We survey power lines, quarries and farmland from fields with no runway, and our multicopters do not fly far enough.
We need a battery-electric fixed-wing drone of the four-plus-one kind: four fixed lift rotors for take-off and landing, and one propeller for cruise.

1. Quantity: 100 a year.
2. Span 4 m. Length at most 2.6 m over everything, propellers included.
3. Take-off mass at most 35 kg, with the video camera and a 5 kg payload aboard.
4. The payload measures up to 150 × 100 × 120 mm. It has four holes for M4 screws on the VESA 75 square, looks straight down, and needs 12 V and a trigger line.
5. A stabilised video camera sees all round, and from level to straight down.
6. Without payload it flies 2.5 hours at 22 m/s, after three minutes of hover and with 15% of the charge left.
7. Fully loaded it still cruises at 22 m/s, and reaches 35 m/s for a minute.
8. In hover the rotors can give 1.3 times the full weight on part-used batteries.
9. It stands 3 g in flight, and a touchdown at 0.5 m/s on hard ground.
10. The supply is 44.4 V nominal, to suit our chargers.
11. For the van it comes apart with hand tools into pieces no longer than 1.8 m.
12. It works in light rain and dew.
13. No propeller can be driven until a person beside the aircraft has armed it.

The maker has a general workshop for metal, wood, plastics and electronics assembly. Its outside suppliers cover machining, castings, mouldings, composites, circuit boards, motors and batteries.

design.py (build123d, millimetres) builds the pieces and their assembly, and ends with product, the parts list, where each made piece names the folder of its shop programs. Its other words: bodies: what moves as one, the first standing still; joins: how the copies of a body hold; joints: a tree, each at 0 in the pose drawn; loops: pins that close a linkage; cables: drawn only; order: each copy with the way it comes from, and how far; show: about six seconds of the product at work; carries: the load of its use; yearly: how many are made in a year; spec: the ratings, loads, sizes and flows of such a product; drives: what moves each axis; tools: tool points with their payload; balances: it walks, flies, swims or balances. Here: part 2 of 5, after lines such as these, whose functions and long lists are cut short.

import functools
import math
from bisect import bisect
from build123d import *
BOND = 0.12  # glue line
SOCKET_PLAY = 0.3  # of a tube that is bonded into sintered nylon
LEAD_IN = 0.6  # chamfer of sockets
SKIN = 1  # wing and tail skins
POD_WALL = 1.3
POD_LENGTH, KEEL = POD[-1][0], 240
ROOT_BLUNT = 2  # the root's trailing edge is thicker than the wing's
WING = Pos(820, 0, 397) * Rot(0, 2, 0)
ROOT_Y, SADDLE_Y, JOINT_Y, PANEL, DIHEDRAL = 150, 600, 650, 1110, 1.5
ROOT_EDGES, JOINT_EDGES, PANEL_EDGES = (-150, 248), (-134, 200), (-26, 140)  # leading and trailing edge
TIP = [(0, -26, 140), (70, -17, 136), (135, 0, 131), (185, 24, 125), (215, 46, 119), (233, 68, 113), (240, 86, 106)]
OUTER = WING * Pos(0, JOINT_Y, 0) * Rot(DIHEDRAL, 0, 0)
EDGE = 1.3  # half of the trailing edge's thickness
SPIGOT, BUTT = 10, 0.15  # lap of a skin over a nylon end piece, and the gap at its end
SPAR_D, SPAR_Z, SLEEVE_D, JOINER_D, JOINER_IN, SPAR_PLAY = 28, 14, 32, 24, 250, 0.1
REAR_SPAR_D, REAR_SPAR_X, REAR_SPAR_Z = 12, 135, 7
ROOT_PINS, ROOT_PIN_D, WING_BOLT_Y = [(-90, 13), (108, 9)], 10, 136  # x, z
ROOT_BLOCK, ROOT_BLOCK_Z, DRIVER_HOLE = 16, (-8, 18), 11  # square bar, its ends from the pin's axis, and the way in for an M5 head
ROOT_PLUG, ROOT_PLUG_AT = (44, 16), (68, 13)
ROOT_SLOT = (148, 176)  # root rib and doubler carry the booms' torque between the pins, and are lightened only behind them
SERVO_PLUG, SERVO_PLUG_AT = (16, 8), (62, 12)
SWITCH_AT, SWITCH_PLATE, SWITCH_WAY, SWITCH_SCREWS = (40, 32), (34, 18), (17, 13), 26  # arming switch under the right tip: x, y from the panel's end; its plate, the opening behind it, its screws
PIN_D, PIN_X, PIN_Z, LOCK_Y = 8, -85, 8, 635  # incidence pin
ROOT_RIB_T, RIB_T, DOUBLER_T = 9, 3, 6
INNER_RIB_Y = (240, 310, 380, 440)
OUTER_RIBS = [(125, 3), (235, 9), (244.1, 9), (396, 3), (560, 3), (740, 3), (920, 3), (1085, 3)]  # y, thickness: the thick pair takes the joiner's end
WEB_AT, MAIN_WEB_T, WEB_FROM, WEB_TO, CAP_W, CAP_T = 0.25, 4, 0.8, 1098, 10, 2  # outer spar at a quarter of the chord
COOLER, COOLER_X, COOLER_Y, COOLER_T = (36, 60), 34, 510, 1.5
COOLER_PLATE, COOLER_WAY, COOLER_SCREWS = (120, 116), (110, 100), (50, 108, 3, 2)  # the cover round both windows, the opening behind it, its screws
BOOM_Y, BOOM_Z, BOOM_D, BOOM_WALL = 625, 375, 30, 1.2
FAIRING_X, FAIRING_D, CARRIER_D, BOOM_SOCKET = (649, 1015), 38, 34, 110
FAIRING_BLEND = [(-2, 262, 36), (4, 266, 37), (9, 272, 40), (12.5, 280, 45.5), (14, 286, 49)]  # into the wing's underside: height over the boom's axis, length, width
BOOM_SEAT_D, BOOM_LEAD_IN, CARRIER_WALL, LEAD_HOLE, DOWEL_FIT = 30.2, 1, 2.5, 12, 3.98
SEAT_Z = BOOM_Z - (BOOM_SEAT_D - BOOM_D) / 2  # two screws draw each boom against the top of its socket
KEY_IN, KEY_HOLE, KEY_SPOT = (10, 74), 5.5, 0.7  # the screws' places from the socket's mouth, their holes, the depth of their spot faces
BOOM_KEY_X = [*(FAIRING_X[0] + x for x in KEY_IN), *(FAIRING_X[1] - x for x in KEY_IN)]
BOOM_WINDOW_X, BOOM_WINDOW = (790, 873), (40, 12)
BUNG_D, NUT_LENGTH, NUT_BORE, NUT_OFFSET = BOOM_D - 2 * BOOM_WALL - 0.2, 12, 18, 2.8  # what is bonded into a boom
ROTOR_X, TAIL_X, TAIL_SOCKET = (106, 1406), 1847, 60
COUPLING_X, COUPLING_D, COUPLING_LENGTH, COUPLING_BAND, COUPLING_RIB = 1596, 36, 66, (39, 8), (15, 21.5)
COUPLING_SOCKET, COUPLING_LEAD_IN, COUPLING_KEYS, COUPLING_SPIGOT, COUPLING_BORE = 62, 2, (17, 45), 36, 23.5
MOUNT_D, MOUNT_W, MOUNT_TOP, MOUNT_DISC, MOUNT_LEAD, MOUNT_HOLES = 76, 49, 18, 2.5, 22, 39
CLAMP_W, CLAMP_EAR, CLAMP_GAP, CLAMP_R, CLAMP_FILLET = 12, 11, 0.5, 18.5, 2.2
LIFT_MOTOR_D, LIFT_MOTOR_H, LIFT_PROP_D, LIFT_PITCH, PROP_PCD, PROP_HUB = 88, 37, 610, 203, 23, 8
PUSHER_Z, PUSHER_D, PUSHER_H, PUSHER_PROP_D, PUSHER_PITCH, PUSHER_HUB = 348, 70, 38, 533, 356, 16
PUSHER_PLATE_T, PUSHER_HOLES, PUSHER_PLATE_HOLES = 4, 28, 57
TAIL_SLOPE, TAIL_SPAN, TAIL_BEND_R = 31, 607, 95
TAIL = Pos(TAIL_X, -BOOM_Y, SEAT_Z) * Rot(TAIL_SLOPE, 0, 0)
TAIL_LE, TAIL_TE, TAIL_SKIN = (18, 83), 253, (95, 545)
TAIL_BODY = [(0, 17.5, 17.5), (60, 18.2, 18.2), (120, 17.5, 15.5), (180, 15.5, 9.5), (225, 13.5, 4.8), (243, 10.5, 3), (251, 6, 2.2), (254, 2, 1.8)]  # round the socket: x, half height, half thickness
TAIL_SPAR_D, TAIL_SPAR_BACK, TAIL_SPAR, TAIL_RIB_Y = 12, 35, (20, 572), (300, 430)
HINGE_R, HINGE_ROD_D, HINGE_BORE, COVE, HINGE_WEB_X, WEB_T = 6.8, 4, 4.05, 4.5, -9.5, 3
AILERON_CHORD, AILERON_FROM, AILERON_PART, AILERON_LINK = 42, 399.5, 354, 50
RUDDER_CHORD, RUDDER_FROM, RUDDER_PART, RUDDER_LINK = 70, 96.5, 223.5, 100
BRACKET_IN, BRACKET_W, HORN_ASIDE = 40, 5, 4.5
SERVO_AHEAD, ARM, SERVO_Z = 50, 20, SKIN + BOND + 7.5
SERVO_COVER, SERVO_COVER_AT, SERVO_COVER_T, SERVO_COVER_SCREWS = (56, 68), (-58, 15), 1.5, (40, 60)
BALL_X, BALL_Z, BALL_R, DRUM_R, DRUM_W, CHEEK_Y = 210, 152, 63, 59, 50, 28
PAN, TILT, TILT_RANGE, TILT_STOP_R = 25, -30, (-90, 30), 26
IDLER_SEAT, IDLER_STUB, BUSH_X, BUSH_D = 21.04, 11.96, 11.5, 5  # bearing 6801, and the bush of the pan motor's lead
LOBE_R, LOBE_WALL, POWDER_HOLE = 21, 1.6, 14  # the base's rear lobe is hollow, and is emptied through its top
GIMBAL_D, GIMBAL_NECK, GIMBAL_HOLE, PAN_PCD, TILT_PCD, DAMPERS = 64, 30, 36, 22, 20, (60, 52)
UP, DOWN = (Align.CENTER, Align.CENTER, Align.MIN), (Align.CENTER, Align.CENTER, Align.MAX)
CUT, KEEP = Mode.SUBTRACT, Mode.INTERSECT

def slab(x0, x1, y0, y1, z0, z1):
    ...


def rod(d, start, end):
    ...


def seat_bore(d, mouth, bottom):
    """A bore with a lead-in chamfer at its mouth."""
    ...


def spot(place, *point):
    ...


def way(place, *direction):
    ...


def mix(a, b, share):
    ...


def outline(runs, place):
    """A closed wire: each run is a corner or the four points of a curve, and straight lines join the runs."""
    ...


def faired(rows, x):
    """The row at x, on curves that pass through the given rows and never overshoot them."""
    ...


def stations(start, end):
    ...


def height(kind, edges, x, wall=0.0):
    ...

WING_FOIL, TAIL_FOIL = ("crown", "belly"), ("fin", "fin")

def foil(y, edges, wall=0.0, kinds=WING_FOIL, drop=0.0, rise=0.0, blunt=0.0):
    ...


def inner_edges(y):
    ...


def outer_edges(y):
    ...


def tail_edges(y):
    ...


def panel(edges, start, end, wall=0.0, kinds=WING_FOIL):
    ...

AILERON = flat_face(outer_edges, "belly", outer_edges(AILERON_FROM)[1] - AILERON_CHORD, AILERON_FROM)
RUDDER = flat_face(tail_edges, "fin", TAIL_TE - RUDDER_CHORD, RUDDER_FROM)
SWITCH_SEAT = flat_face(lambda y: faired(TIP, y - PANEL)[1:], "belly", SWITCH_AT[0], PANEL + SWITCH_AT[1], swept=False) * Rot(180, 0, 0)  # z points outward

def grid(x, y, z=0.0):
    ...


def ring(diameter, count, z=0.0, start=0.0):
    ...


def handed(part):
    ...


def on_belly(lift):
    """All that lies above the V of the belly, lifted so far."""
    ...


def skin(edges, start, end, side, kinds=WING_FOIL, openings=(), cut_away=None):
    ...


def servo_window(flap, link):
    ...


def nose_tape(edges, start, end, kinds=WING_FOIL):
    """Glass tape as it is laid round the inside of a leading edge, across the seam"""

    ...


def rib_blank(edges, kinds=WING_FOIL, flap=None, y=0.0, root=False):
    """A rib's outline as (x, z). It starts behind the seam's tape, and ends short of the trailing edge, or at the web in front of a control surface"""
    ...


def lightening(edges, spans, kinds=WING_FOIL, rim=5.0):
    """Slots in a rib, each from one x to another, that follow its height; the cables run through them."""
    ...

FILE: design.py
def make_root_doubler():
    """Closes the pod's wing root, and takes both spars, the wing's pins and its plug"""
    with BuildPart() as doubler:
        with BuildSketch(Plane.XZ):
            add(Plane.XZ.to_local_coords(Face(foil(0, ROOT_EDGES, SKIN + BOND / 2, blunt=ROOT_BLUNT))))
            with Locations((0, SPAR_Z)):
                Circle(SPAR_D / 2 + 0.2, mode=CUT)
            with Locations((REAR_SPAR_X, REAR_SPAR_Z)):
                Circle(REAR_SPAR_D / 2 + 0.2, mode=CUT)
            with Locations(ROOT_PLUG_AT):
                RectangleRounded(ROOT_PLUG[0] + 0.2, ROOT_PLUG[1] + 0.2, 3.1, mode=CUT)
            with Locations(*ROOT_PINS):
                Circle(ROOT_PIN_D / 2 + 0.5, mode=CUT)
            add(lightening(ROOT_EDGES, [ROOT_SLOT]), mode=CUT)
        extrude(amount=DOUBLER_T / 2, both=True)
    return doubler.part


def inner_rib(y, thickness, root=False):
    edges = inner_edges(y + thickness / 2)
    with BuildPart() as rib:
        with BuildSketch(Plane.XZ):
            add(rib_blank(edges, root=root))
            with Locations((0, SPAR_Z)):
                Circle(SLEEVE_D / 2 + 0.1, mode=CUT)
            with Locations((REAR_SPAR_X, REAR_SPAR_Z)):
                Circle(REAR_SPAR_D / 2 + (0.2 if root else 0.4), mode=CUT)
            if root:
                with Locations(ROOT_PLUG_AT):
                    RectangleRounded(ROOT_PLUG[0] + 0.2, ROOT_PLUG[1] + 0.2, 3.1, mode=CUT)
                with Locations(*ROOT_PINS):
                    Circle(ROOT_PIN_D / 2 + 0.05, mode=CUT)
            add(lightening(edges, [ROOT_SLOT] if root else [(-110, -75), (-68, -22), (22, 72), (79, 122)]), mode=CUT)
        extrude(amount=thickness / 2, both=True)
    return rib.part


INNER_ROOT_Y, OUTER_ROOT_Y = ROOT_Y + 0.05 + ROOT_RIB_T / 2, 0.1 + ROOT_RIB_T / 2


def make_inner_root_rib():
    return inner_rib(INNER_ROOT_Y, ROOT_RIB_T, root=True)


def make_inner_rib_1():
    return inner_rib(INNER_RIB_Y[0], RIB_T)


def make_inner_rib_2():
    return inner_rib(INNER_RIB_Y[1], RIB_T)


def make_inner_rib_3():
    return inner_rib(INNER_RIB_Y[2], RIB_T)


def make_inner_rib_4():
    return inner_rib(INNER_RIB_Y[3], RIB_T)


ROOT_PIN_Y, ROOT_PIN_LENGTH, ROOT_PIN_HEAD, ROOT_PIN_PLAY, ROOT_PIN_POINT = INNER_ROOT_Y + ROOT_RIB_T / 2, 30, (15, 2), 0.08, 1.5  # the head bears on the back of the root rib


def make_root_pin():
    """Takes the wing's torque into the pod; the wing bolt is screwed across it"""
    r, (head, thick) = (ROOT_PIN_D - ROOT_PIN_PLAY) / 2, ROOT_PIN_HEAD
    with BuildPart() as pin:
        add(sleeve([(0, -thick), (head / 2, -thick), (head / 2, 0), (r, 0), (r, ROOT_PIN_LENGTH - ROOT_PIN_POINT), (r - ROOT_PIN_POINT, ROOT_PIN_LENGTH), (0, ROOT_PIN_LENGTH)]))
        with Locations((0, 0, ROOT_PIN_Y - WING_BOLT_Y)):
            Cylinder(2.5, head, rotation=(90, 0, 0), mode=CUT)
    return pin.part


def make_root_block():
    """Bears on the back of the root doubler, and takes a root pin and its bolt"""
    with BuildPart() as block:
        with Locations((0, 0, ROOT_BLOCK_Z[0])):
            Box(ROOT_BLOCK, ROOT_BLOCK, ROOT_BLOCK_Z[1] - ROOT_BLOCK_Z[0], align=UP)
        for side in (1, -1):
            add(seat_bore(ROOT_PIN_D, (0, side * ROOT_BLOCK / 2, 0), (0, -side, 0)), mode=CUT)
        Cylinder(KEY_HOLE / 2, 60, mode=CUT)
    return block.part


def make_cooler_frame():
    with BuildPart() as frame:
        with BuildSketch():
            RectangleRounded(COOLER_PLATE[0] + 10, COOLER_PLATE[1] + 12, 4)
            RectangleRounded(*COOLER_WAY, 2, mode=CUT)
            with GridLocations(*COOLER_SCREWS):
                Circle(0.85, mode=CUT)
        extrude(amount=5)
    return frame.part


def make_cooling_plate():
    """Lies in the wing's underside, and spreads the heat of the two speed controllers whose fins stand in its windows."""
    with BuildPart() as plate:
        with BuildSketch():
            RectangleRounded(*COOLER_PLATE, 4)
            with GridLocations(2 * COOLER_X, 0, 2, 1):
                RectangleRounded(*COOLER, 3, mode=CUT)
            with GridLocations(*COOLER_SCREWS):
                Circle(1.2, mode=CUT)
        extrude(amount=-COOLER_T)
    return plate.part


BOOM = WING.inverse() * Pos(0, BOOM_Y, SEAT_Z)  # the carrier's axis in the wing's frame
PIN_BORE, PIN_BORE_DEPTH = PIN_D + 0.2, 35
LOCK_TOP = PIN_Z + 12.5  # seat of the pin's lock screw


def make_boom_fairing_right():
    """The wing's section over the boom, with the sockets of spars and pin."""
    on_boom = lambda d, x0, x1: rod(d, (x0, 0, 0), (x1, 0, 0)).moved(BOOM)
    spanwise = lambda d, x, z, y0, y1: rod(d, (x, y0, z), (x, y1, z))
    keys = [BOOM * Pos(x, 0, 0) for x in BOOM_KEY_X]
    lock, inboard = Pos(PIN_X, LOCK_Y, 0), SADDLE_Y - SPIGOT
    with BuildPart() as room:
        for start, end, wall, rear in ((SADDLE_Y + 3, JOINT_Y - 3, 2.2, 165), (inboard - 1, SADDLE_Y + 4, 3.2, 160)):
            add(panel(inner_edges, start, end, wall) & slab(-200, rear, 500, 700, -50, 50))
        add(on_boom(FAIRING_D, *FAIRING_X), mode=CUT)
        add(spanwise(SLEEVE_D + 5, 0, SPAR_Z, inboard + 6, JOINT_Y), mode=CUT)
        add(spanwise(REAR_SPAR_D + 8, REAR_SPAR_X, REAR_SPAR_Z, inboard + 6, JOINT_Y), mode=CUT)
        add(spanwise(PIN_D + 6, PIN_X, PIN_Z, JOINT_Y - 34, JOINT_Y), mode=CUT)
        with Locations(*keys):
            Cylinder(DRIVER_HOLE / 2 + 1.5, 60, align=UP, mode=CUT)
        with Locations(lock):
            Cylinder(6, 60, align=UP, mode=CUT)
    with BuildPart() as fairing:
        add(panel(inner_edges, SADDLE_Y, JOINT_Y + 2))
        add(panel(inner_edges, inboard, SADDLE_Y + 1, SKIN + BOND) & slab(-200, 180, 500, 700, -50, 50))
        with BuildSketch(Plane(BOOM * Rot(90, 0, 0))):
            x0, x1, r = *FAIRING_X, FAIRING_D / 2
            Polygon((x0, 0), (x1, 0), (x1, r - 1), (x1 - 12, r), (x0 + 12, r), (x0, r - 1), align=None)
        revolve(axis=Axis(BOOM.position, way(BOOM, 1, 0, 0)))
        with BuildSketch(Plane(BOOM * Pos(830, 0, 0))):
            SlotOverall(286, FAIRING_D - 5)
        extrude(amount=24)
        for z, length, width in FAIRING_BLEND:
            with BuildSketch(Plane(BOOM * Pos(850, 0, z))):
                SlotOverall(length, width)
        loft()
        split(bisect_by=Plane(WING.inverse() * OUTER * Rot(90, 0, 0)), keep=Keep.TOP)
        add(room.part, mode=CUT)
        add(on_boom(CARRIER_D + SOCKET_PLAY, FAIRING_X[0] - 1, FAIRING_X[1] + 1), mode=CUT)
        add(on_boom(BOOM_D + 1, FAIRING_X[1], FAIRING_X[1] + 15), mode=CUT)
        add(spanwise(SLEEVE_D + SOCKET_PLAY, 0, SPAR_Z, inboard, JOINT_Y - 8), mode=CUT)
        add(spanwise(REAR_SPAR_D + 0.6, REAR_SPAR_X, REAR_SPAR_Z, inboard, JOINT_Y + 1), mode=CUT)
        for d, x, z in ((JOINER_D + 0.6, 0, SPAR_Z), (PIN_BORE, PIN_X, PIN_Z)):
            add(seat_bore(d, (x, JOINT_Y + 0.1 - z * math.tan(math.radians(DIHEDRAL)), z), (x, JOINT_Y - PIN_BORE_DEPTH, z)), mode=CUT)
        with BuildSketch(Plane(BOOM)):
            with Locations(*[(x, 0) for x in BOOM_WINDOW_X]):
                SlotOverall(*BOOM_WINDOW)
        extrude(amount=26, mode=CUT)
        with BuildSketch(Plane.XZ.offset(-JOINT_Y - 1)):
            with Locations(SERVO_PLUG_AT):
                Rectangle(SERVO_PLUG[0] + 0.2, SERVO_PLUG[1] + 0.2)
        extrude(amount=6, mode=CUT)
        with Locations(*keys):
            Cylinder(DRIVER_HOLE / 2, 70, align=UP, mode=CUT)
        with Locations(lock * Pos(0, 0, LOCK_TOP)):
            Cylinder(2.5, 12, align=DOWN, mode=CUT)
            Cylinder(4, 30, align=UP, mode=CUT)
    return fairing.part


def make_boom_fairing_left():
    return handed(make_boom_fairing_right())


def spar_line(y):
    """The outer spar at y: its x, and the heights of the middle of its top and bottom cap."""
    edges = outer_edges(y)
    x, sunk = mix(*edges, WEB_AT), 0.15 + CAP_T / 2
    return x, height("crown", edges, x, SKIN) - sunk, sunk - height("belly", edges, x, SKIN)


WEB_SWEEP = math.degrees(math.atan2(spar_line(PANEL)[0] - spar_line(0)[0], PANEL))
WEB = Pos(spar_line(0)[0], 0, 0) * Rot(0, 0, 90 - WEB_SWEEP)
along_web = lambda y: y / math.cos(math.radians(WEB_SWEEP))


def cap_place(side):
    kind, k = ("crown", 1) if side > 0 else ("belly", 2)
    a, b = (Vector(spar_line(y)[0], y, spar_line(y)[k]) for y in (WEB_FROM, WEB_TO))
    edges, x = outer_edges(PANEL / 2), spar_line(PANEL / 2)[0]
    across = Vector(2, 0, side * (height(kind, edges, x + 1) - height(kind, edges, x - 1)))
    return Plane((a + b) / 2, x_dir=b - a, z_dir=across.cross(b - a)).location


def make_main_web():
    clear = CAP_T / 2 + 0.11
    with BuildPart() as web:
        with BuildSketch(Plane.XZ):
            ends = [(along_web(y), *spar_line(y)[1:]) for y in (WEB_FROM - 0.2, WEB_TO)]
            Polygon(*[(x, low + clear) for x, _, low in ends], *[(x, top - clear) for x, top, _ in ends[::-1]], align=None)
            for y, thickness in [(OUTER_ROOT_Y, ROOT_RIB_T), *OUTER_RIBS]:
                with Locations((along_web(y), sum(spar_line(y)[1:]) / 2 + 0.1)):
                    Rectangle(along_web(thickness) + 0.35, 40, align=(Align.CENTER, Align.MAX), mode=CUT)
        extrude(amount=MAIN_WEB_T / 2, both=True)
    return web.part


def through_outer(x, z, y):
    """Where a line along the inner wing's span crosses the outer panel at y, as the panel's (x, z)."""
    return x, z / math.cos(math.radians(DIHEDRAL)) - y * math.tan(math.radians(DIHEDRAL))


def outer_rib(y, thickness):
    edges, (x, top, low) = outer_edges(y + thickness / 2), spar_line(y)
    behind, root = y > AILERON_FROM, y == OUTER_ROOT_Y
    if root:
        spans = [(19, 46), (80, 104)]
    elif y < JOINER_IN:
        spans = [(edges[0] + 25, x - 11), (24, 75), (82, edges[1] - 68)]
    else:
        spans = [(x + 11, edges[1] - 66)]
    with BuildPart() as rib:
        with BuildSketch(Plane.XZ):
            add(rib_blank(edges, flap=AILERON if behind else None, y=y + thickness / 2, root=root))
            add(lightening(edges, spans, rim=7 if root else 4.5), mode=CUT)
            if y < JOINER_IN:
                with Locations(through_outer(0, SPAR_Z, y)):
                    Circle(JOINER_D / 2 + 0.03 + thickness * 0.014, mode=CUT)
            if root:
                with Locations(through_outer(PIN_X, PIN_Z, y)):
                    Circle(PIN_D / 2 + 0.14, mode=CUT)
                with Locations(through_outer(*SERVO_PLUG_AT, y)):
                    Rectangle(SERVO_PLUG[0] + 0.2, SERVO_PLUG[1] + 0.4, mode=CUT)
            skew = thickness * math.tan(math.radians(WEB_SWEEP))  # notches for the caps, and half a slot for the web
            for z, width, towards in ((top - 1.55, CAP_W + 0.6, Align.MIN), (low + 1.35, CAP_W + 0.6, Align.MAX), ((top + low) / 2, MAIN_WEB_T + 0.1, Align.MIN)):
                with Locations((x, z)):
                    Rectangle(width + skew, 40, align=(Align.CENTER, towards), mode=CUT)
        extrude(amount=thickness / 2, both=True)
    return rib.part


def make_outer_root_rib():
    return outer_rib(OUTER_ROOT_Y, ROOT_RIB_T)


def make_outer_rib_1():
    return outer_rib(*OUTER_RIBS[0])


def make_outer_rib_2():
    return outer_rib(*OUTER_RIBS[1])


def make_outer_rib_3():
    return outer_rib(*OUTER_RIBS[2])


def make_outer_rib_4():
    return outer_rib(*OUTER_RIBS[3])


def make_outer_rib_5():
    return outer_rib(*OUTER_RIBS[4])


def make_outer_rib_6():
    return outer_rib(*OUTER_RIBS[5])


def make_outer_rib_7():
    return outer_rib(*OUTER_RIBS[6])


def make_outer_rib_8():
    return outer_rib(*OUTER_RIBS[7])


def ahead_of_web(flap):
    return slab(-300, HINGE_WEB_X - WEB_T - 0.05, -200, 900, -60, 60).moved(flap)


def wing_tip():
    with BuildPart() as room:
        add(Solid.make_loft([foil(PANEL + y, faired(TIP, y)[1:], 1.2) for y in stations(1.2, TIP[4][0])]))
        add(slab(-100, 108, PANEL, PANEL + 300, -30, 30), mode=KEEP)
        add(panel(outer_edges, PANEL - SPIGOT - 1, PANEL + 2, SKIN + 1.6) & ahead_of_web(AILERON * Pos(-2, 0, 0)))
    with BuildPart() as tip:
        add(Solid.make_loft([foil(PANEL + y, faired(TIP, y)[1:]) for y in stations(0, TIP[-1][0])]))
        add(panel(outer_edges, PANEL - SPIGOT, PANEL + 1, SKIN + BOND) & ahead_of_web(AILERON))
        add(room.part, mode=CUT)
    return tip.part


def make_wing_tip_right():
    """Its underside takes the arming switch on its plate"""
    with BuildPart() as tip:
        add(wing_tip())
        with BuildSketch(Plane(SWITCH_SEAT * Pos(0, 0, -0.6))):
            RectangleRounded(SWITCH_PLATE[0] + 8, SWITCH_PLATE[1] + 8, 4)
        extrude(amount=-COOLER_T - 4.9)
        with BuildSketch(Plane(SWITCH_SEAT)):
            RectangleRounded(SWITCH_PLATE[0] + 0.6, SWITCH_PLATE[1] + 0.6, 3.3)
        extrude(amount=COOLER_T, both=True, mode=CUT)
        with BuildSketch(Plane(SWITCH_SEAT)):
            RectangleRounded(*SWITCH_WAY, 2)
            with GridLocations(SWITCH_SCREWS, 0, 2, 1):
                Circle(0.85)
        extrude(amount=-8, mode=CUT)
    return tip.part


def make_wing_tip_left():
    return handed(wing_tip())


def make_switch_plate():
    """Carries the arming switch, which goes into the tip from below"""
    with BuildPart() as plate:
        with BuildSketch():
            RectangleRounded(*SWITCH_PLATE, 3)
            Circle(3.1, mode=CUT)
            with GridLocations(SWITCH_SCREWS, 0, 2, 1):
                Circle(1.2, mode=CUT)
        extrude(amount=-COOLER_T)
    return plate.part


PIN_HEAD_Y = JOINT_Y + ROOT_RIB_T + 0.1  # the head bears on the back of the root rib
PIN_LENGTH, PIN_HEAD_D, PIN_HEAD_T, LOCK_HOLE = 40, 12, 2, 4.5


def make_incidence_pin():
    """The lock screw passes through its cross hole"""
    r = PIN_D / 2
    with BuildPart() as pin:
        add(sleeve([(0, -PIN_HEAD_T), (PIN_HEAD_D / 2, -PIN_HEAD_T), (PIN_HEAD_D / 2, 0), (r, 0), (r, PIN_LENGTH - 1), (r - 1, PIN_LENGTH), (0, PIN_LENGTH)]))
        with Locations((0, 0, PIN_HEAD_Y - LOCK_Y)):
            Cylinder(LOCK_HOLE / 2, PIN_HEAD_D, rotation=(90, 0, 0), mode=CUT)
    return pin.part


# ---------------------------------------------------------------- control surfaces
def bracket_stations(part):
    return [k * part + y for k in (0, 1) for y in (BRACKET_IN, part - BRACKET_IN)]


def hinge_web(flap, edges, kinds, start, end, part):
    """Closes a panel in front of its control surface and carries the hinge brackets"""
    tops = []
    for y in (end, start):
        p = spot(flap, HINGE_WEB_X, y, 2 * HINGE_R + 1)
        tops.append((y, spot(flap.inverse(), p.X, p.Y, height(kinds[0], edges(p.Y), p.X, SKIN + 0.04)).Z))
    with BuildPart() as web:
        with BuildSketch(Plane.XZ):
            Polygon((start, SKIN + 0.04), (end, SKIN + 0.04), *tops, align=None)
            with Locations(*[(y, HINGE_R) for y in bracket_stations(part)]):
                Rectangle(BRACKET_W + 0.2, 5.2, mode=CUT)
        extrude(amount=WEB_T / 2, both=True)
    return web.part


def make_aileron_web():
    return hinge_web(AILERON, outer_edges, WING_FOIL, -1.2, 2 * AILERON_PART + 0.6, AILERON_PART)


def make_rudder_web():
    return hinge_web(RUDDER, tail_edges, TAIL_FOIL, -1.4, 2 * RUDDER_PART + 1.4, RUDDER_PART)


def flap_section(chord, inset):
    """A round nose about the hinge and a wedge behind it, as (x, z) from the hinge's axis."""
    r, tail = HINGE_R - inset, (chord, 2 * EDGE - HINGE_R - inset)
    turn = math.atan2(tail[1], tail[0]) + math.acos(r / math.hypot(*tail))
    with BuildSketch() as section:
        with BuildLine():
            nose = ThreePointArc((r * math.cos(turn), r * math.sin(turn)), (-r, 0), (0, -r))
            Polyline(nose @ 1, (chord, -r), tail, nose @ 0)
        make_face()
    return section.sketch


def flap_part(chord, length, link):
    """Half of an aileron or ruddervator; the halves are bonded on one hinge rod"""
    hinges = [(0, y * (length / 2 - BRACKET_IN), 0) for y in (-1, 1)]
    with BuildPart() as room:
        extrude(Plane.XZ * flap_section(chord, 0.9), length, both=True)
        add(slab(-10, chord - 8, -length, length, -10, 10), mode=KEEP)
        with Locations(*hinges):
            Box(18, BRACKET_W + 12, 20, mode=CUT)
        with GridLocations(0, length - 2 * (link + HORN_ASIDE), 1, 2):  # a rib over the horn, in either wing
            with Locations((15, 0, 0)):
                Box(23, 3, 20, mode=CUT)
    with BuildPart() as flap:
        extrude(Plane.XZ * flap_section(chord, 0), length / 2 - 0.02, both=True)
        add(room.part, mode=CUT)
        with Locations(*hinges):
            Box(14, BRACKET_W + 0.6, 20, mode=CUT)
        Cylinder((HINGE_ROD_D + SOCKET_PLAY) / 2, length, rotation=(90, 0, 0), mode=CUT)
    return flap.part


def make_aileron_half():
    return flap_part(AILERON_CHORD, AILERON_PART, AILERON_LINK)


def make_ruddervator_half():
    return flap_part(RUDDER_CHORD, RUDDER_PART, RUDDER_LINK)


def make_hinge_bracket():
    with BuildPart() as bracket:
        with BuildSketch(Plane.XZ):
            Circle(4.5)
            with Locations((HINGE_WEB_X - WEB_T, 0)):
                Rectangle(WEB_T - HINGE_WEB_X, 5, align=(Align.MIN, Align.CENTER))
            Circle(HINGE_BORE / 2, mode=CUT)
        extrude(amount=BRACKET_W / 2, both=True)
        with Locations((HINGE_WEB_X + 0.03, 0, 0)):
            Box(1.5, 18, 9, align=(Align.MIN, Align.CENTER, Align.CENTER))
    return bracket.part


def make_horn():
    with BuildPart() as horn:
        with BuildSketch(Plane.XZ):
            Polygon((1, 0), (-4, HINGE_R - ARM + 2), (3.5, HINGE_R - ARM - 3), (22, 0), align=None)
            with Locations((0, HINGE_R - ARM)):
                Circle(4.6)
                Circle(2, mode=CUT)
        extrude(amount=2, both=True)
        with Locations((13, 0, 0)):
            Box(24, 16, 1.2, align=DOWN)
    return horn.part


def make_servo_frame():
    with BuildPart() as frame:
        with BuildSketch():
            RectangleRounded(SERVO_COVER[0] + 10, SERVO_COVER[1] + 12, 4)
            RectangleRounded(SERVO_COVER[0] - 3, SERVO_COVER[1] - 16, 1.5, mode=CUT)
            with GridLocations(*SERVO_COVER_SCREWS, 2, 2):
                Circle(0.85, mode=CUT)
        extrude(amount=5)
        with BuildSketch(Plane.XZ):  # relief where the tail's skin starts to curve
            Polygon((-34, -1), (-14, -1), (-14, 0), (-34, 1), align=None)
        extrude(amount=40, both=True, mode=CUT)
    return frame.part


SERVO_EARS = [(-SERVO_AHEAD - 30, 18), (-SERVO_AHEAD + 12.5, 18)]  # screws, and the face that the ears lie on


def make_servo_cover_a():
    """Carries its servo on two posts. Its inner face is z = 0, and the pushrod runs along y = 0."""
    with BuildPart() as cover:
        with BuildSketch():
            with Locations(SERVO_COVER_AT):
                RectangleRounded(*SERVO_COVER, 4)
                with GridLocations(*SERVO_COVER_SCREWS, 2, 2):
                    Circle(1.2, mode=CUT)
            with Locations((-SERVO_AHEAD, 3.75)):
                RectangleRounded(26, 6, 1.5, mode=CUT)
        extrude(amount=-SERVO_COVER_T)
        with Locations(*SERVO_EARS):
            Box(5.4, 9, 12, align=(Align.CENTER, Align.MIN, Align.MIN))
        for x, y in SERVO_EARS:
            add(rod(1.7, (x, y, 7.5), (x, y + 9, 7.5)), mode=CUT)
    return cover.part


def make_servo_cover_b():
    return handed(make_servo_cover_a())


def make_servo_fairing():
    """A hood over the aileron servo's arm, open to the rear."""
    rows = [(-35, 2.5, 2), (-28, 6.5, 10), (-16, 9, 17), (-2, 9.5, 19.5), (12, 9.5, 19)]  # x, half width, depth
    with BuildPart() as hood:
        for wall, sizes, mode in ((0, rows, Mode.ADD), (1, [(-30, 5, 8), *rows[2:4], (13, *rows[4][1:])], CUT)):
            arches = [outline([[(wall - w, wall), (wall - w - 1.5, 1.33 * (wall - d)), (w - wall + 1.5, 1.33 * (wall - d)), (w - wall, wall)]], lambda p: Vector(x, *p)) for x, w, d in sizes]
            add(Solid.make_loft(arches), mode=mode)
    return hood.part


# ---------------------------------------------------------------- tail
def rudder_notch(side):
    """All that lies behind a tail skin's edge at the ruddervator."""
    with BuildSketch() as notch:
        with Locations((spot(RUDDER, -COVE, 0, HINGE_R * (1 + side)).X, TAIL_SKIN[0] - 20)):
            Rectangle(120, TAIL_SKIN[1] - TAIL_SKIN[0] + 40, align=(Align.MIN, Align.MIN))
    return notch.sketch


def tail_skin(side, openings=()):
    return skin(tail_edges, *TAIL_SKIN, side, TAIL_FOIL, openings, rudder_notch(side))


def make_tail_outer_left():
    return tail_skin(1)


def make_tail_outer_right():
    return handed(make_tail_outer_left())


def make_tail_inner_left():
    return tail_skin(-1, [servo_window(RUDDER, RUDDER_LINK)])


def make_tail_inner_right():
    return handed(make_tail_inner_left())


def make_tail_tape():
    return nose_tape(tail_edges, TAIL_SKIN[0] + SPIGOT + 1, TAIL_SKIN[1] - SPIGOT - 1, TAIL_FOIL)


def tail_spar(y):
    return Vector(tail_edges(y)[0] + TAIL_SPAR_BACK, y, 0)


def tail_rib(y):
    edges = tail_edges(y + RIB_T / 2)
    with BuildPart() as rib:
        with BuildSketch(Plane.XZ):
            add(rib_blank(edges, TAIL_FOIL, RUDDER, y))
            add(lightening(edges, [(tail_spar(y).X + 12, 155)], TAIL_FOIL, 4), mode=CUT)
            with Locations((tail_spar(y).X, 0)):
                Circle(TAIL_SPAR_D / 2 + 0.22, mode=CUT)
        extrude(amount=RIB_T / 2, both=True)
    return rib.part


def make_tail_rib_1():
    return tail_rib(TAIL_RIB_Y[0])


def make_tail_rib_2():
    return tail_rib(TAIL_RIB_Y[1])


def make_tail_root_left():
    top, r = TAIL_SKIN[0] - BUTT, BOOM_D / 2
    with BuildPart() as room:
        add(panel(tail_edges, 4, top - 1.2, 1.2, TAIL_FOIL) & slab(0, TAIL_TE - 25, 0, 200, -30, 30))
        add(panel(tail_edges, top - 2, top + SPIGOT + 1, SKIN + 1.6, TAIL_FOIL) & ahead_of_web(RUDDER * Pos(-2, 0, 0)))
        add(rod(BOOM_D + 5.4, (0, 0, 0), (TAIL_SOCKET + 2, 0, 0)), mode=CUT)
        add(Solid.make_cone(r - 2, 6, 130, Plane.YZ.offset(TAIL_SOCKET)))
        for y in (TAIL_SPAR[0] - 3, top - 2):
            add(rod(30, tail_spar(y), tail_spar(y + 10)), mode=CUT)
    with BuildPart() as root:
        add(Solid.make_loft([Wire.make_ellipse(*faired(TAIL_BODY, x)[1:], Plane.YZ.offset(x)) for x in stations(0, TAIL_BODY[-1][0])]))
        add(panel(tail_edges, 0, top, 0, TAIL_FOIL))
        add(panel(tail_edges, top - 1, top + SPIGOT, SKIN + BOND, TAIL_FOIL) & ahead_of_web(RUDDER))
        add(room.part, mode=CUT)
        add(seat_bore(BOOM_D + SOCKET_PLAY, (0, 0, 0), (TAIL_SOCKET + 0.1, 0, 0)), mode=CUT)
        add(rod(TAIL_SPAR_D + SOCKET_PLAY, tail_spar(TAIL_SPAR[0] - 0.2), tail_spar(top + SPIGOT + 2)), mode=CUT)
    return root.part


def make_tail_root_right():
    return handed(make_tail_root_left())


def apex_half(start, wall):
    """The left panel from start, round the bend and on to the centre plane, in the panel's frame."""
    bend = TAIL_SPAN - TAIL_BEND_R * math.tan(math.radians(TAIL_SLOPE / 2))
    section, axis = Face(foil(bend, tail_edges(bend), wall, TAIL_FOIL)), Axis((0, bend, -TAIL_BEND_R), (-1, 0, 0))
    level = section.rotate(axis, TAIL_SLOPE)
    across = way(TAIL.inverse(), 0, -spot(TAIL, *level.center()).Y, 0)
    return panel(tail_edges, start, bend, wall, TAIL_FOIL).fuse(Solid.revolve(section, TAIL_SLOPE, axis), Solid.extrude(level, across))


def make_tail_apex():
    foot = TAIL_SKIN[1] + BUTT
    with BuildPart() as room:
        add(apex_half(foot + 1.2, 1.1) & slab(0, TAIL_TE - 25, 0, 900, -200, 30))
        add(panel(tail_edges, foot - SPIGOT - 1, foot + 2, SKIN + 1.6, TAIL_FOIL) & ahead_of_web(RUDDER * Pos(-2, 0, 0)))
        for y in (foot - 7, TAIL_SPAR[1] - 6):
            add(rod(26, tail_spar(y), tail_spar(y + 9)), mode=CUT)
    with BuildPart() as half:
        add(apex_half(foot, 0))
        add(panel(tail_edges, foot - SPIGOT, foot + 1, SKIN + BOND, TAIL_FOIL) & ahead_of_web(RUDDER))
        add(room.part, mode=CUT)
        add(rod(TAIL_SPAR_D + SOCKET_PLAY, tail_spar(foot - SPIGOT - 2), tail_spar(TAIL_SPAR[1] + 0.2)), mode=CUT)
    with BuildPart() as apex:
        add(half.part.moved(Pos(-TAIL_X, 0, -SEAT_Z) * TAIL))
        mirror(about=Plane.XZ)
    return apex.part


# ---------------------------------------------------------------- booms
FRONT_BOOM = (ROTOR_X[0] - 29, FAIRING_X[0] + BOOM_SOCKET)
REAR_BOOM = (FAIRING_X[1] - BOOM_SOCKET, COUPLING_X + COUPLING_SOCKET)
TAIL_BOOM = (COUPLING_X + COUPLING_LENGTH, TAIL_X + TAIL_SOCKET)
TAIL_KEY_X = [COUPLING_X + x for x in COUPLING_KEYS]
FRONT_BOOM_HOLES = [(ROTOR_X[0] - MOUNT_LEAD, 4.1), (ROTOR_X[0] + MOUNT_LEAD, LEAD_HOLE), *((x, KEY_HOLE) for x in BOOM_KEY_X[:2])]  # x, diameter: dowel, leads, screws
REAR_BOOM_HOLES = [(ROTOR_X[1] + MOUNT_LEAD, 4.1), (ROTOR_X[1] - MOUNT_LEAD, LEAD_HOLE), *((x, KEY_HOLE) for x in BOOM_KEY_X[2:] + TAIL_KEY_X)]
SPOT_D = 12


def boom(ends, holes=(), d=BOOM_D, wall=BOOM_WALL, windows=()):
    with BuildPart() as tube:
        with BuildSketch(Plane.YZ):
            Circle(d / 2)
            Circle(d / 2 - wall, mode=CUT)
        extrude(amount=ends[1] - ends[0])
        for x, hole in holes:
            with Locations((x - ends[0], 0, 0)):
                Cylinder(hole / 2, d, align=UP, mode=CUT)
        for x in windows:
            with BuildSketch():
                with Locations((x - ends[0], 0)):
                    SlotOverall(*BOOM_WINDOW)
            extrude(amount=d, mode=CUT)
    return tube.part


def make_front_boom():
    return boom(FRONT_BOOM, FRONT_BOOM_HOLES)


def make_rear_boom():
    return boom(REAR_BOOM, REAR_BOOM_HOLES)


def make_tail_boom():
    return boom(TAIL_BOOM)


def make_boom_carrier():
    """Each boom goes in to the shoulder of its bore, where its two key screws find it"""
    length, r = FAIRING_X[1] - FAIRING_X[0], BOOM_SEAT_D / 2
    with BuildPart() as carrier:
        add(boom(FAIRING_X, [(x, KEY_HOLE) for x in BOOM_KEY_X], CARRIER_D, CARRIER_WALL, BOOM_WINDOW_X))
        for mouth in (Plane.YZ, -Plane.YZ.offset(length)):
            add(sleeve([(0, 0), (r + BOOM_LEAD_IN, 0), (r, BOOM_LEAD_IN), (r, BOOM_SOCKET), (0, BOOM_SOCKET)]).moved(mouth.location), mode=CUT)
        with Locations(*[(x - FAIRING_X[0], 0, CARRIER_D / 2 - KEY_SPOT) for x in BOOM_KEY_X]):
            Cylinder(SPOT_D / 2, 2, align=UP, mode=CUT)
    return carrier.part

def make_boom_nut():
    """Bonded into a boom. Its thick side takes an M5 screw, and the cables pass through its chamfered bore"""
    with BuildPart() as nut:
        with BuildSketch():
            Circle(BUNG_D / 2)
            with Locations((NUT_OFFSET, 0)):
                Circle(NUT_BORE / 2, mode=CUT)
        extrude(amount=NUT_LENGTH / 2, both=True)
        chamfer([rim for rim in edges().filter_by(GeomType.CIRCLE) if rim.radius < BUNG_D / 2 - 1], LEAD_IN)
        add(rod(5, (0, 0, 0), (-BUNG_D, 0, 0)), mode=CUT)
    return nut.part


def make_motor_saddle():
    with BuildPart() as saddle:
        with BuildSketch(Plane.XY.offset(CLAMP_GAP)):
            Circle(MOUNT_D / 2)
            Rectangle(MOUNT_D + 2, MOUNT_W, mode=KEEP)
        extrude(amount=MOUNT_TOP - CLAMP_GAP)
        with Locations((0, 0, MOUNT_TOP)):
            Cylinder(MOUNT_D / 2, MOUNT_DISC, align=DOWN)
        Cylinder(BOOM_D / 2, 2 * MOUNT_D, rotation=(0, 90, 0), mode=CUT)
        with Locations(*grid(MOUNT_HOLES, MOUNT_HOLES, MOUNT_TOP)):
            Hole(2.25)
        with Locations((MOUNT_LEAD, 0, MOUNT_TOP), (0, 0, MOUNT_TOP)):
            Hole(LEAD_HOLE / 2)
        with Locations((-MOUNT_LEAD, 0, MOUNT_TOP)):
            Hole(DOWEL_FIT / 2)
    return saddle.part


def make_boom_clamp():
    with BuildPart() as clamp:
        with BuildSketch(Plane.YZ):
            Circle(CLAMP_R)
            Rectangle(MOUNT_W, 2 * CLAMP_EAR)
            fillet([corner for corner in vertices() if abs(corner.Y) > 1 and abs(corner.X) < CLAMP_R], CLAMP_FILLET)
            with Locations((0, -CLAMP_GAP)):
                Rectangle(60, 30, align=(Align.CENTER, Align.MIN), mode=CUT)
            Circle(BOOM_D / 2, mode=CUT)
        extrude(amount=CLAMP_W / 2, both=True)
        with GridLocations(0, MOUNT_HOLES, 1, 2):
            Cylinder(2.25, 30, mode=CUT)
    return clamp.part


def make_motor_bowl():
    """Fairs in the front motor's clamp."""
    with BuildPart() as bowl:
        with BuildSketch(Plane.XZ):
            with BuildLine():
                outside = Bezier((42, MOUNT_TOP - 0.3), (41, -8), (40, -20.4), (26, -20.4))
                inside = Bezier((26, -19), (38.5, -19), (39.4, -8), (40, 12))
                Polyline(outside @ 1, (0, -20.4), (0, -19), inside @ 0)
                Polyline(inside @ 1, (MOUNT_D / 2 + 0.1, 13), (MOUNT_D / 2 + 0.1, MOUNT_TOP - 0.3), outside @ 0)
            make_face()
        revolve()
        with BuildSketch(Plane.YZ.offset(20)):
            with Locations((0, 20)):
                SlotCenterToCenter(40, BOOM_D + 0.6, rotation=90)
        extrude(amount=30, mode=CUT)
        with Locations(*grid(MOUNT_HOLES, MOUNT_HOLES, -20)):  # for the hex key
            Cylinder(3, 8, mode=CUT)
    return bowl.part


def sleeve(profile):
    """A turned piece from its half section as (radius, z)."""
    with BuildPart() as turned:
        with BuildSketch(Plane.XZ):
            Polygon(*profile, align=None)
        revolve()
    return turned.part


SLIP = BOOM_SEAT_D / 2
MOUNT_COLLAR = [(SLIP, 0), (18, 0), (19, 1), (19, 29), (17, 31), (SLIP, 31)]
COUPLING_END, COUPLING_TAPER = COUPLING_LENGTH + COUPLING_SPIGOT, (16, 10)  # radius at the tail boom, and length
COUPLING = [
    (COUPLING_BAND[0] / 2 - 1, 0), (COUPLING_BAND[0] / 2, 1), (COUPLING_BAND[0] / 2, COUPLING_BAND[1]), (COUPLING_D / 2, COUPLING_BAND[1] + 1.5),
    (COUPLING_D / 2, COUPLING_LENGTH - COUPLING_TAPER[1]), (COUPLING_TAPER[0], COUPLING_LENGTH),
    (BUNG_D / 2, COUPLING_LENGTH), (BUNG_D / 2, COUPLING_END - 1), (BUNG_D / 2 - 1, COUPLING_END),
]


def make_mount_collar():
    return sleeve(MOUNT_COLLAR)


def make_tail_coupling():
    """Its spigot is bonded into the tail boom, and two screws draw the rear boom tight in its socket. Its top is -x."""
    bore = [(COUPLING_BORE / 2, COUPLING_END), (COUPLING_BORE / 2, COUPLING_SOCKET), (SLIP, COUPLING_SOCKET), (SLIP, COUPLING_LEAD_IN), (SLIP + COUPLING_LEAD_IN, 0)]
    with BuildPart() as coupling:
        add(sleeve([*COUPLING, *bore]))
        for z in COUPLING_KEYS:
            add(rod(KEY_HOLE, (0, 0, z), (-COUPLING_D, 0, z)), mode=CUT)
            add(rod(SPOT_D, (KEY_SPOT - COUPLING_D / 2, 0, z), (-COUPLING_D, 0, z)), mode=CUT)
    return coupling.part


def make_coupling_rib():
    """Fairs in the heads of the coupling's screws."""
    (width, top), start = COUPLING_RIB, COUPLING_BAND[1] + 1.6
    with BuildPart() as rib:
        with BuildSketch(Plane.XZ):
            Polygon((-10, start), (-top, start), (-top, COUPLING_LENGTH - 12), (-COUPLING_TAPER[0] - 1.4, COUPLING_LENGTH - 2), (-10, COUPLING_LENGTH - 2), align=None)
        extrude(amount=width / 2, both=True)
        fillet(edges().filter_by(Axis.Z).group_by(Axis.X)[0], 1.5)
        add(sleeve([(0, 0), *((r + BOND, z) for r, z in COUPLING[:6]), (0, COUPLING_LENGTH)]), mode=CUT)
        for z in COUPLING_KEYS:
            add(rod(DRIVER_HOLE, (0, 0, z), (-COUPLING_D, 0, z)), mode=CUT)
    return rib.part


def make_propeller_plate():
    with BuildPart() as plate:
        with BuildSketch():
            Circle(17)
            Circle(5.1, mode=CUT)
            with PolarLocations(PROP_PCD / 2, 4):
                Circle(1.7, mode=CUT)
        extrude(amount=2)
    return plate.part


# ---------------------------------------------------------------- camera, about the centre of its ball
BELLY = KEEL - BALL_Z
PAN_MOTOR_Z, TILT_MOTOR_Y, DAMPER_Z = (67, 83), (DRUM_W / 2, 40), (BELLY + 7, BELLY + 19)
CHEEK_SCREWS, TAB_Y = [(-14, 44), (14, 44)], (27.5, 33)
LID_SCREWS = ring(92, 3, start=0)


def make_camera_seat():
    with BuildPart() as seat:
        with BuildSketch(Plane.XY.offset(KEEL)):
            RectangleRounded(DAMPERS[0] + 14, DAMPERS[1] + 14, 7)
            Circle(22, mode=CUT)
            with GridLocations(*DAMPERS, 2, 2):
                Circle(2, mode=CUT)
        extrude(amount=DAMPER_Z[0] - BELLY)
        add(on_belly(POD_WALL + 0.08), mode=KEEP)
    return seat.part


def make_damper_plate():
    with BuildPart() as plate:
        with BuildSketch():
            RectangleRounded(DAMPERS[0] + 12, DAMPERS[1] + 12, 6)
            Circle(6.5, mode=CUT)
            with GridLocations(*DAMPERS, 2, 2):
                Circle(1.7, mode=CUT)
            with PolarLocations(PAN_PCD / 2, 4, 45):
                Circle(1.7, mode=CUT)
            with Locations((BUSH_X, 0)):
                Circle(BUSH_D / 2, mode=CUT)
        extrude(amount=2)
    return plate.part


def make_gimbal_base():
    top, lobe = BELLY - 2, (53, 0, 68)
    with BuildPart() as hollow:
        with Locations(lobe):
            Sphere(LOBE_R - LOBE_WALL)
        split(bisect_by=Plane.XY.offset(top - LOBE_WALL), keep=Keep.BOTTOM)
        with Locations(lobe):
            Cylinder(POWDER_HOLE / 2, LOBE_R, align=UP)
    with BuildPart() as base:
        with Locations(lobe):
            Sphere(LOBE_R)
        add(rod(30, (20, 0, 77), (53, 0, 70)))
        add(slab(-50, 80, -50, 50, top, top + 20), mode=CUT)
        with BuildSketch(Plane.XZ):
            r = GIMBAL_D / 2
            Polygon((0, 68), (r - 2, 68), (r, 72), (r, top), (GIMBAL_NECK / 2, top), (GIMBAL_NECK / 2, DAMPER_Z[1]), (0, DAMPER_Z[1]), align=None)
        revolve()
        add(hollow.part, mode=CUT)
        add(rod(58, (0, 0, 50), (0, 0, PAN_MOTOR_Z[1])), mode=CUT)
        Cylinder(6.3, 240, mode=CUT)
        with Locations(*ring(PAN_PCD, 4, start=45)):
            Cylinder(1.7, 240, mode=CUT)
        with Locations((BUSH_X, 0)):
            Cylinder(2, 240, mode=CUT)
    return base.part


def make_gimbal_yoke():
    """Bridges the drum, and carries a cheek on a tab at each side."""
    ball = lambda radius: Solid.make_sphere(radius, Plane.XZ, -90, 90)
    with BuildPart() as yoke:
        Sphere(BALL_R, rotation=(90, 0, 0))
        with BuildSketch(Plane.XZ):
            Polygon((-24, 32), (24, 32), (50, 70), (-50, 70), align=None)
        extrude(amount=CHEEK_Y, both=True, mode=KEEP)
        add(rod(54, (0, 0, 54), (0, 0, PAN_MOTOR_Z[0])))
        add(ball(BALL_R - 2), mode=CUT)
        for side in (1, -1):
            add(ball(BALL_R - 2.1) & slab(-21, 21, *sorted(side * y for y in TAB_Y), 37, 70))
            add((ball(BALL_R - 1.5) & slab(-21, 21, *sorted(side * y for y in (DRUM_W / 2 + 0.8, CHEEK_Y)), 37, 70)) - rod(102, (0, -40, 0), (0, 40, 0)))
        add(ball(BALL_R + 1.5) & slab(-3, 3, -3, 40, 44, 70), mode=CUT)  # the camera lead's way
        Cylinder(2.55, 150, mode=CUT)
        with Locations(*ring(PAN_PCD + 8, 4, PAN_MOTOR_Z[0] - 4, 45)):
            Cylinder(1.7, 12, mode=CUT)
            Cylinder(3.2, 12, align=DOWN, mode=CUT)
        for x, z in CHEEK_SCREWS:
            add(rod(2.3, (x, -40, z), (x, 40, z)), mode=CUT)
    return yoke.part


def cheek(motor):
    """A dome along z, with a floor for the tilt motor or a boss for the idler bearing."""
    floor = TILT_MOTOR_Y[1]
    screws = [(z, x, 0) for x, z in CHEEK_SCREWS]
    with BuildPart() as room:
        Sphere(BALL_R - 1.6)
        add(slab(-70, 35, -70, 70, floor, floor + 2.5), mode=CUT)
        with Locations(*[Pos(*at) * Pos(0, 0, TAB_Y[1]) for at in screws]):
            Cylinder(4.6, 30, align=UP, mode=CUT)
        if motor:  # stops for the drum's lug, a little beyond the tilt's range
            with Locations(*[Rot(0, 0, angle - 90) * Pos(TILT_STOP_R, 0, CHEEK_Y + 0.2) for angle in (TILT_RANGE[0] - 17, TILT_RANGE[1] + 17)]):
                Box(8, 4, floor - CHEEK_Y + 1, align=UP, mode=CUT)
        else:
            add(rod(26, (0, 0, CHEEK_Y + 0.2), (0, 0, floor + 1)), mode=CUT)
    with BuildPart() as dome:
        Sphere(BALL_R)
        add(room.part, mode=CUT)
        split(bisect_by=Plane.XY.offset(CHEEK_Y + 0.2))
        with Locations(*[Pos(*at) * Pos(0, 0, TAB_Y[1] + 4) for at in screws]):
            Cylinder(1.6, 10, mode=CUT)
            Cylinder(3, 30, align=UP, mode=CUT)
        if motor:
            add(rod(10, (0, 0, floor - 1), (0, 0, floor + 3)), mode=CUT)
            with Locations(*ring(TILT_PCD, 3, floor + 2.5, 60)):
                Cylinder(1.4, 8, mode=CUT)
                Cylinder(2.7, 30, align=UP, mode=CUT)
        else:
            add(rod(18, (0, 0, 20), (0, 0, floor + 3)), mode=CUT)
            add(seat_bore(IDLER_SEAT, (0, 0, CHEEK_Y + 0.2), (0, 0, CHEEK_Y + 5.2)), mode=CUT)
    return dome.part


def make_motor_cheek():
    return cheek(True)


def make_idler_cheek():
    return cheek(False)


WINDOW_D, WINDOW_X = 24, DRUM_R - 5


def make_camera_drum():
    """Turns about z; the lens looks along -x, and the lid closes the -z side."""
    half = DRUM_W / 2
    with BuildPart() as room:
        Sphere(DRUM_R - 1.6)
        add(slab(-70, 70, -70, 70, -half - 1, half - 2.5), mode=KEEP)
        add(rod(WINDOW_D + 5, (-DRUM_R, 0, 0), (-WINDOW_X + 2, 0, 0)), mode=CUT)
        for place in LID_SCREWS:
            add(slab(-4, 20, -4, 4, -half + 2, -half + 13).moved(place), mode=CUT)
    with BuildPart() as drum:
        Sphere(DRUM_R)
        Box(140, 140, DRUM_W, mode=KEEP)
        add(room.part, mode=CUT)
        add(rod(2 * DRUM_R - 12.6, (0, 0, -half - 1), (0, 0, -half + 2)), mode=CUT)
        add(rod(WINDOW_D + 0.1, (-DRUM_R - 1, 0, 0), (-WINDOW_X, 0, 0)), mode=CUT)
        add(rod(WINDOW_D - 3, (-DRUM_R, 0, 0), (-WINDOW_X + 4, 0, 0)), mode=CUT)
        with Locations(*[place * Pos(0, 0, -half) for place in LID_SCREWS]):
            Cylinder(0.85, 28, mode=CUT)
        with Locations((-TILT_STOP_R, 0, half)):  # the lug that guards the flat cable
            Box(8, 5, 6.5, align=UP)
        with Locations((0, 0, half)):
            Cylinder(4, 10, mode=CUT)
            with PolarLocations(TILT_PCD / 2, 3):
                Cylinder(1.4, 10, mode=CUT)
    return drum.part


def make_drum_lid():
    half = DRUM_W / 2
    with BuildPart() as lid:
        with BuildSketch(Plane.XZ):
            Polygon((3.5, -half + 2), (3.5, -CHEEK_Y - 6), (5.5, -CHEEK_Y - 6), (IDLER_STUB / 2, -CHEEK_Y - 5.5), (IDLER_STUB / 2, -CHEEK_Y - 0.2), (7.3, -CHEEK_Y - 0.2), (7.3, -half), (DRUM_R - 6.5, -half), (DRUM_R - 6.5, -half + 2), align=None)
        revolve()
        with Locations(*LID_SCREWS):
            Cylinder(1.2, 60, mode=CUT)
        with GridLocations(40, 0, 2, 1):
            Cylinder(1.4, 60, mode=CUT)
    return lid.part


# ---------------------------------------------------------------- bought: motors and propellers
MOTOR_SLOTS, MOTOR_POLES, MOTOR_SHAFT, BELL_HUB = 24, 28, 12, 7
BEARING = (12, 21, 5)  # 6801
LIFT, PUSHER = (LIFT_MOTOR_D, LIFT_MOTOR_H), (PUSHER_D, PUSHER_H)
LIFT_BLADE = [(12, 24, 6), (30, 27, 5.2), (48, 31, 4.5), (75, 46, 4.5), (110, 56, 4.2), (160, 53, 3.6), (220, 41, 2.8), (270, 26, 2), (295, 13, 1.4), (LIFT_PROP_D / 2, 4, 1)]  # radius, chord, thickness
PUSHER_BLADE = [(10, 18, 10), (24, 19, 9), (40, 20, 7.5), (70, 28, 6), (110, 38, 5), (160, 40, 4), (210, 33, 2.8), (245, 20, 1.8), (PUSHER_PROP_D / 2, 5, 1)]
LIFT_CAMBER, PUSHER_CAMBER = 0.045, 0.03  # of the chord


def motor_bearings(size):
    return [Pos(0, 0, 3), Pos(0, 0, size[1] - BELL_HUB - 1.5 - BEARING[2])]


def motor_base(size, holes):
    r, top = size[0] / 2, size[1] - BELL_HUB - 1
    with BuildPart() as base:
        with BuildSketch(Plane.XZ):
            seat = BEARING[1] / 2
            Polygon((seat, 0), (r - 2, 0), (r - 1, 1), (r - 1, 4), (r - 8, 4), (r - 8, 8), (14, 8), (14, top), (seat, top), align=None)
        revolve()
        with GridLocations(holes, holes, 2, 2):
            Cylinder(2, 8, align=UP, mode=CUT)
    return base.part


def motor_winding(size):
    r, tooth = size[0] / 2 - 4, math.pi * size[0] / MOTOR_SLOTS
    with BuildPart() as winding:
        with BuildSketch(Plane.XY.offset(10)):
            Circle(r)
            with PolarLocations(r - 11, MOTOR_SLOTS):
                Rectangle(12, tooth / 6, align=(Align.MIN, Align.CENTER), mode=CUT)
            with PolarLocations((r + 3) / 2, 6):
                Circle((r - 25) / 2.5, mode=CUT)
            Circle(14, mode=CUT)
        extrude(amount=size[1] - 17 - 2)
    return winding.part


def motor_bell(size, stub, stub_length):
    """The bell with its magnets and shaft, and the stub that centres the propeller."""
    (d, h), shaft = size, MOTOR_SHAFT / 2 - 0.02
    r, hub, upper = d / 2, h - BELL_HUB, h - BELL_HUB - 1.45
    with BuildPart() as bell:
        with BuildSketch(Plane.XZ):
            Polygon(
                (0, 1.5), (7.3, 1.5), (7.3, 2.95), (shaft, 2.95), (shaft, upper), (7.3, upper), (7.3, hub), (16, hub), (18, h - 3), (r - 3.5, h - 3), (r - 1.8, h - 6), (r - 1.8, 5),
                (r, 5), (r, h - 5), (r - 1, h - 2), (r - 4, h), (stub / 2, h), (stub / 2, h + stub_length), (0, h + stub_length), align=None,
            )
        revolve()
        with BuildSketch(Plane.XY.offset(9)):
            with PolarLocations(r - 2.5, MOTOR_POLES):
                Rectangle(2, 2.2 * d / MOTOR_POLES)
        extrude(amount=h - 17)
        with BuildSketch(Plane.XY.offset(h)):  # cooling slots
            with PolarLocations((r + 15) / 2, 6, 30):
                SlotOverall(r / 2, r / 2 - 11, rotation=90)
        extrude(amount=-4, mode=CUT)
    return bell.part


def make_lift_motor_base():
    return motor_base(LIFT, MOUNT_HOLES)


def make_lift_motor_winding():
    return motor_winding(LIFT)


def make_lift_motor_bell():
    with BuildPart() as bell:
        add(motor_bell(LIFT, 10, PROP_HUB + 2))
        with Locations(*ring(PROP_PCD, 4, LIFT_MOTOR_H)):
            Cylinder(1.5, BELL_HUB, align=DOWN, mode=CUT)
    return bell.part


def make_pusher_motor_base():
    return motor_base(PUSHER, PUSHER_HOLES)


def make_pusher_motor_winding():
    return motor_winding(PUSHER)


def make_pusher_motor_bell():
    return motor_bell(PUSHER, 8, PUSHER_HUB + 15)  # M8


def hollow_round(outside, inside, length, start=0.0):
    return sleeve([(inside / 2, start), (outside / 2, start), (outside / 2, start + length), (inside / 2, start + length)])


def make_motor_bearing():
    return hollow_round(BEARING[1], BEARING[0], BEARING[2])


def propeller(rows, pitch, camber, hub, hub_d, bore, thrust):
    """Two blades that turn clockwise seen from +z, and pull towards thrust x z. Over the motor they lie within the hub's height."""
    sections = []
    for r, chord, thickness in rows:
        angle, arch = math.atan2(pitch, 2 * math.pi * r), 2.25 * camber * chord - 0.3 * thickness
        if r < 50:
            angle, arch = min(angle, math.asin((hub - 1.15 * thickness) / chord)), 0
        nose, tail = -0.42 * chord, 0.58 * chord
        runs = [[(nose, 0), (nose, 0.9 * thickness), (0, arch + 0.7 * thickness), (tail, 0.15)], [(tail, -0.15), (0, arch - 0.2 * thickness), (nose, -0.7 * thickness), (nose, 0)]]
        place = Pos(r, 0, hub / 2) * Rot(-thrust * math.degrees(angle), 0, 0)
        sections.append(outline(runs, lambda p: spot(place, 0, p[0], thrust * p[1])))
    blade = Solid.make_loft(sections)
    with BuildPart() as prop:
        Cylinder(hub_d / 2, hub, align=UP)
        with PolarLocations(0, 2):
            add(blade)
        with Locations((0, 0, hub)):  # the face that is clamped
            Cylinder(hub_d / 2 - 0.5, 2, align=UP, mode=CUT)
        Cylinder(bore / 2 + 0.03, 3 * hub, mode=CUT)
    return prop.part


def make_clockwise_propeller():
    with BuildPart() as prop:
        add(propeller(LIFT_BLADE, LIFT_PITCH, LIFT_CAMBER, PROP_HUB, 38, 10, 1))
        with PolarLocations(PROP_PCD / 2, 4):
            Cylinder(1.6, 3 * PROP_HUB, mode=CUT)
    return prop.part


def make_anticlockwise_propeller():
    return handed(make_clockwise_propeller())


def make_pusher_propeller():
    return handed(propeller(PUSHER_BLADE, PUSHER_PITCH, PUSHER_CAMBER, PUSHER_HUB, 32, 8, -1))  # its drag tightens the nut


def gimbal_stator(d, bore, length, screws, thread):
    """A hollow-shaft gimbal motor's fixed part, from its mounting face at z = 0 downward"""
    with BuildPart() as stator:
        add(sleeve([(bore / 2, 0), (d / 2, 0), (d / 2, -4.5), (d / 2 - 3, -4.5), (d / 2 - 3, 5.2 - length), (bore / 2, 5.2 - length)]))
        with Locations(*screws):
            Cylinder(thread / 2, 5.5, align=DOWN, mode=CUT)
    return stator.part


def gimbal_rotor(d, bore, length, screws, thread):
    """Its bell, from the output face at z = 0 upward"""
    with BuildPart() as rotor:
        add(sleeve([(bore / 2, 0), (d / 2, 0), (d / 2, length - 4.7), (d / 2 - 2.95, length - 4.7), (d / 2 - 2.95, 5.1), (bore / 2, 5.1)]))
        with Locations(*screws):
            Cylinder(thread / 2, 5.1, align=UP, mode=CUT)
    return rotor.part


PAN_MOTOR, TILT_MOTOR = (48, 12.6, PAN_MOTOR_Z[1] - PAN_MOTOR_Z[0]), (40, 8, TILT_MOTOR_Y[1] - TILT_MOTOR_Y[0])
PAN_STATOR_SCREWS, PAN_ROTOR_SCREWS = ring(PAN_PCD, 4, start=45), ring(PAN_PCD + 8, 4, start=45)
TILT_STATOR_SCREWS, TILT_ROTOR_SCREWS = ring(TILT_PCD, 3, start=60), ring(TILT_PCD, 3)


def make_pan_stator():
    return gimbal_stator(*PAN_MOTOR, PAN_STATOR_SCREWS, 3)


def make_pan_rotor():
    return gimbal_rotor(*PAN_MOTOR, PAN_ROTOR_SCREWS, 3)


def make_tilt_stator():
    return gimbal_stator(*TILT_MOTOR, TILT_STATOR_SCREWS, 2.5)


def make_tilt_rotor():
    return gimbal_rotor(*TILT_MOTOR, TILT_ROTOR_SCREWS, 2.5)


SLIP_RING_Z, SLIP_ROTOR_Z = (86, 106), (62, 92)


def make_slip_ring():
    with BuildPart() as body:
        add(rod(12.4, (0, 0, SLIP_RING_Z[0]), (0, 0, SLIP_RING_Z[1])))
        add(rod(5.06, (0, 0, SLIP_RING_Z[0]), (0, 0, SLIP_ROTOR_Z[1] + 0.1)), mode=CUT)
    return body.part


def make_slip_ring_rotor():
    return hollow_round(5, 3, SLIP_ROTOR_Z[1] - SLIP_ROTOR_Z[0], SLIP_ROTOR_Z[0])


def make_idler_inner_ring():
    return hollow_round(14.9, BEARING[0], BEARING[2])


def make_idler_outer_ring():
    return hollow_round(BEARING[1], 14.96, BEARING[2])


CAMERA_SCREWS, CAMERA_TOP = [Pos(x, 0, 2 - DRUM_W / 2) for x in (-20, 20)], 15


def make_camera():
    with BuildPart() as camera:
        add(slab(-30, 30, -20, 20, 2 - DRUM_W / 2, CAMERA_TOP))
        fillet(edges().filter_by(Axis.X), 2)
        add(rod(28, (-30, 0, 0), (-50, 0, 0)))
        add(rod(20, (-48, 0, 0), (-50, 0, 0)), mode=CUT)
        with Locations(*CAMERA_SCREWS):
            Cylinder(1.25, 5.5, align=UP, mode=CUT)
    return camera.part


def make_camera_window():
    with BuildPart() as glass:
        Cylinder(WINDOW_D / 2, 2, align=UP)
    return glass.part


def make_cable_bush():
    return sleeve([(1.5, -2), (BUSH_D / 2, -2), (BUSH_D / 2, 0), (3.5, 0), (3.5, 1), (1.5, 1)])


def make_damper():
    tall = DAMPER_Z[1] - DAMPER_Z[0]
    return sleeve([(0, -4), (1.5, -4), (1.5, 0), (6, 0), (6, 2), (4.5, tall / 2), (6, tall - 2), (6, tall), (1.5, tall), (1.5, tall - 5), (0, tall - 5)])


# ---------------------------------------------------------------- bought: servos and links, from the plane of the pushrod
LINK_BALL, LINK_W, LINK_LENGTH, PUSHROD = 5.6, 5, 17, 30


def make_servo_case():
    with BuildPart() as case:
        add(slab(-27, 8.5, -7.5, 7.5, 10, 39))
        fillet(edges().filter_by(Axis.Z), 1.5)
        add(slab(-33, 15.5, -6, 6, SERVO_EARS[0][1] - 2, SERVO_EARS[0][1]))
        with Locations(*[(x + SERVO_AHEAD, 0, y) for x, y in SERVO_EARS]):
            Cylinder(1.2, 6, mode=CUT)
        add(rod(6.06, (0, 0, 10), (0, 0, 16.1)), mode=CUT)
        add(rod(10.1, (0, 0, 13.9), (0, 0, 16.1)), mode=CUT)
    return case.part


def make_servo_arm():
    """The output shaft and the arm on its 25-tooth spline, as one"""
    with BuildPart() as arm:
        with BuildSketch(Plane.XY.offset(LINK_W / 2)):
            Polygon((0, -4.5), (ARM, -3), (ARM, 3), (0, 4.5), align=None)
            with Locations((ARM, 0)):
                Circle(3)
                Circle(1.5, mode=CUT)
        extrude(amount=3)
        add(sleeve([(0, LINK_W / 2), (4.5, LINK_W / 2), (4.5, 9), (3, 9), (3, 14), (5, 14), (5, 16), (0, 16)]))
    return arm.part


def make_link_ball():
    with BuildPart() as ball:
        Sphere(LINK_BALL / 2)
        Box(9, 9, LINK_W - 1.5, mode=KEEP)
        Cylinder(2.15, LINK_W)
        Cylinder(1.52, 9, mode=CUT)
    return ball.part


def make_link_socket():
    with BuildPart() as socket:
        Cylinder(4, 3)
        add(rod(4.6, (3.4, 0, 0), (LINK_LENGTH, 0, 0)))
        Sphere(LINK_BALL / 2 + 0.03, mode=CUT)
        add(rod(3, (LINK_LENGTH - 9, 0, 0), (LINK_LENGTH, 0, 0)), mode=CUT)
    return socket.part


def make_pushrod():
    with BuildPart() as threaded:
        Cylinder(1.5, PUSHROD, align=DOWN)
    return threaded.part
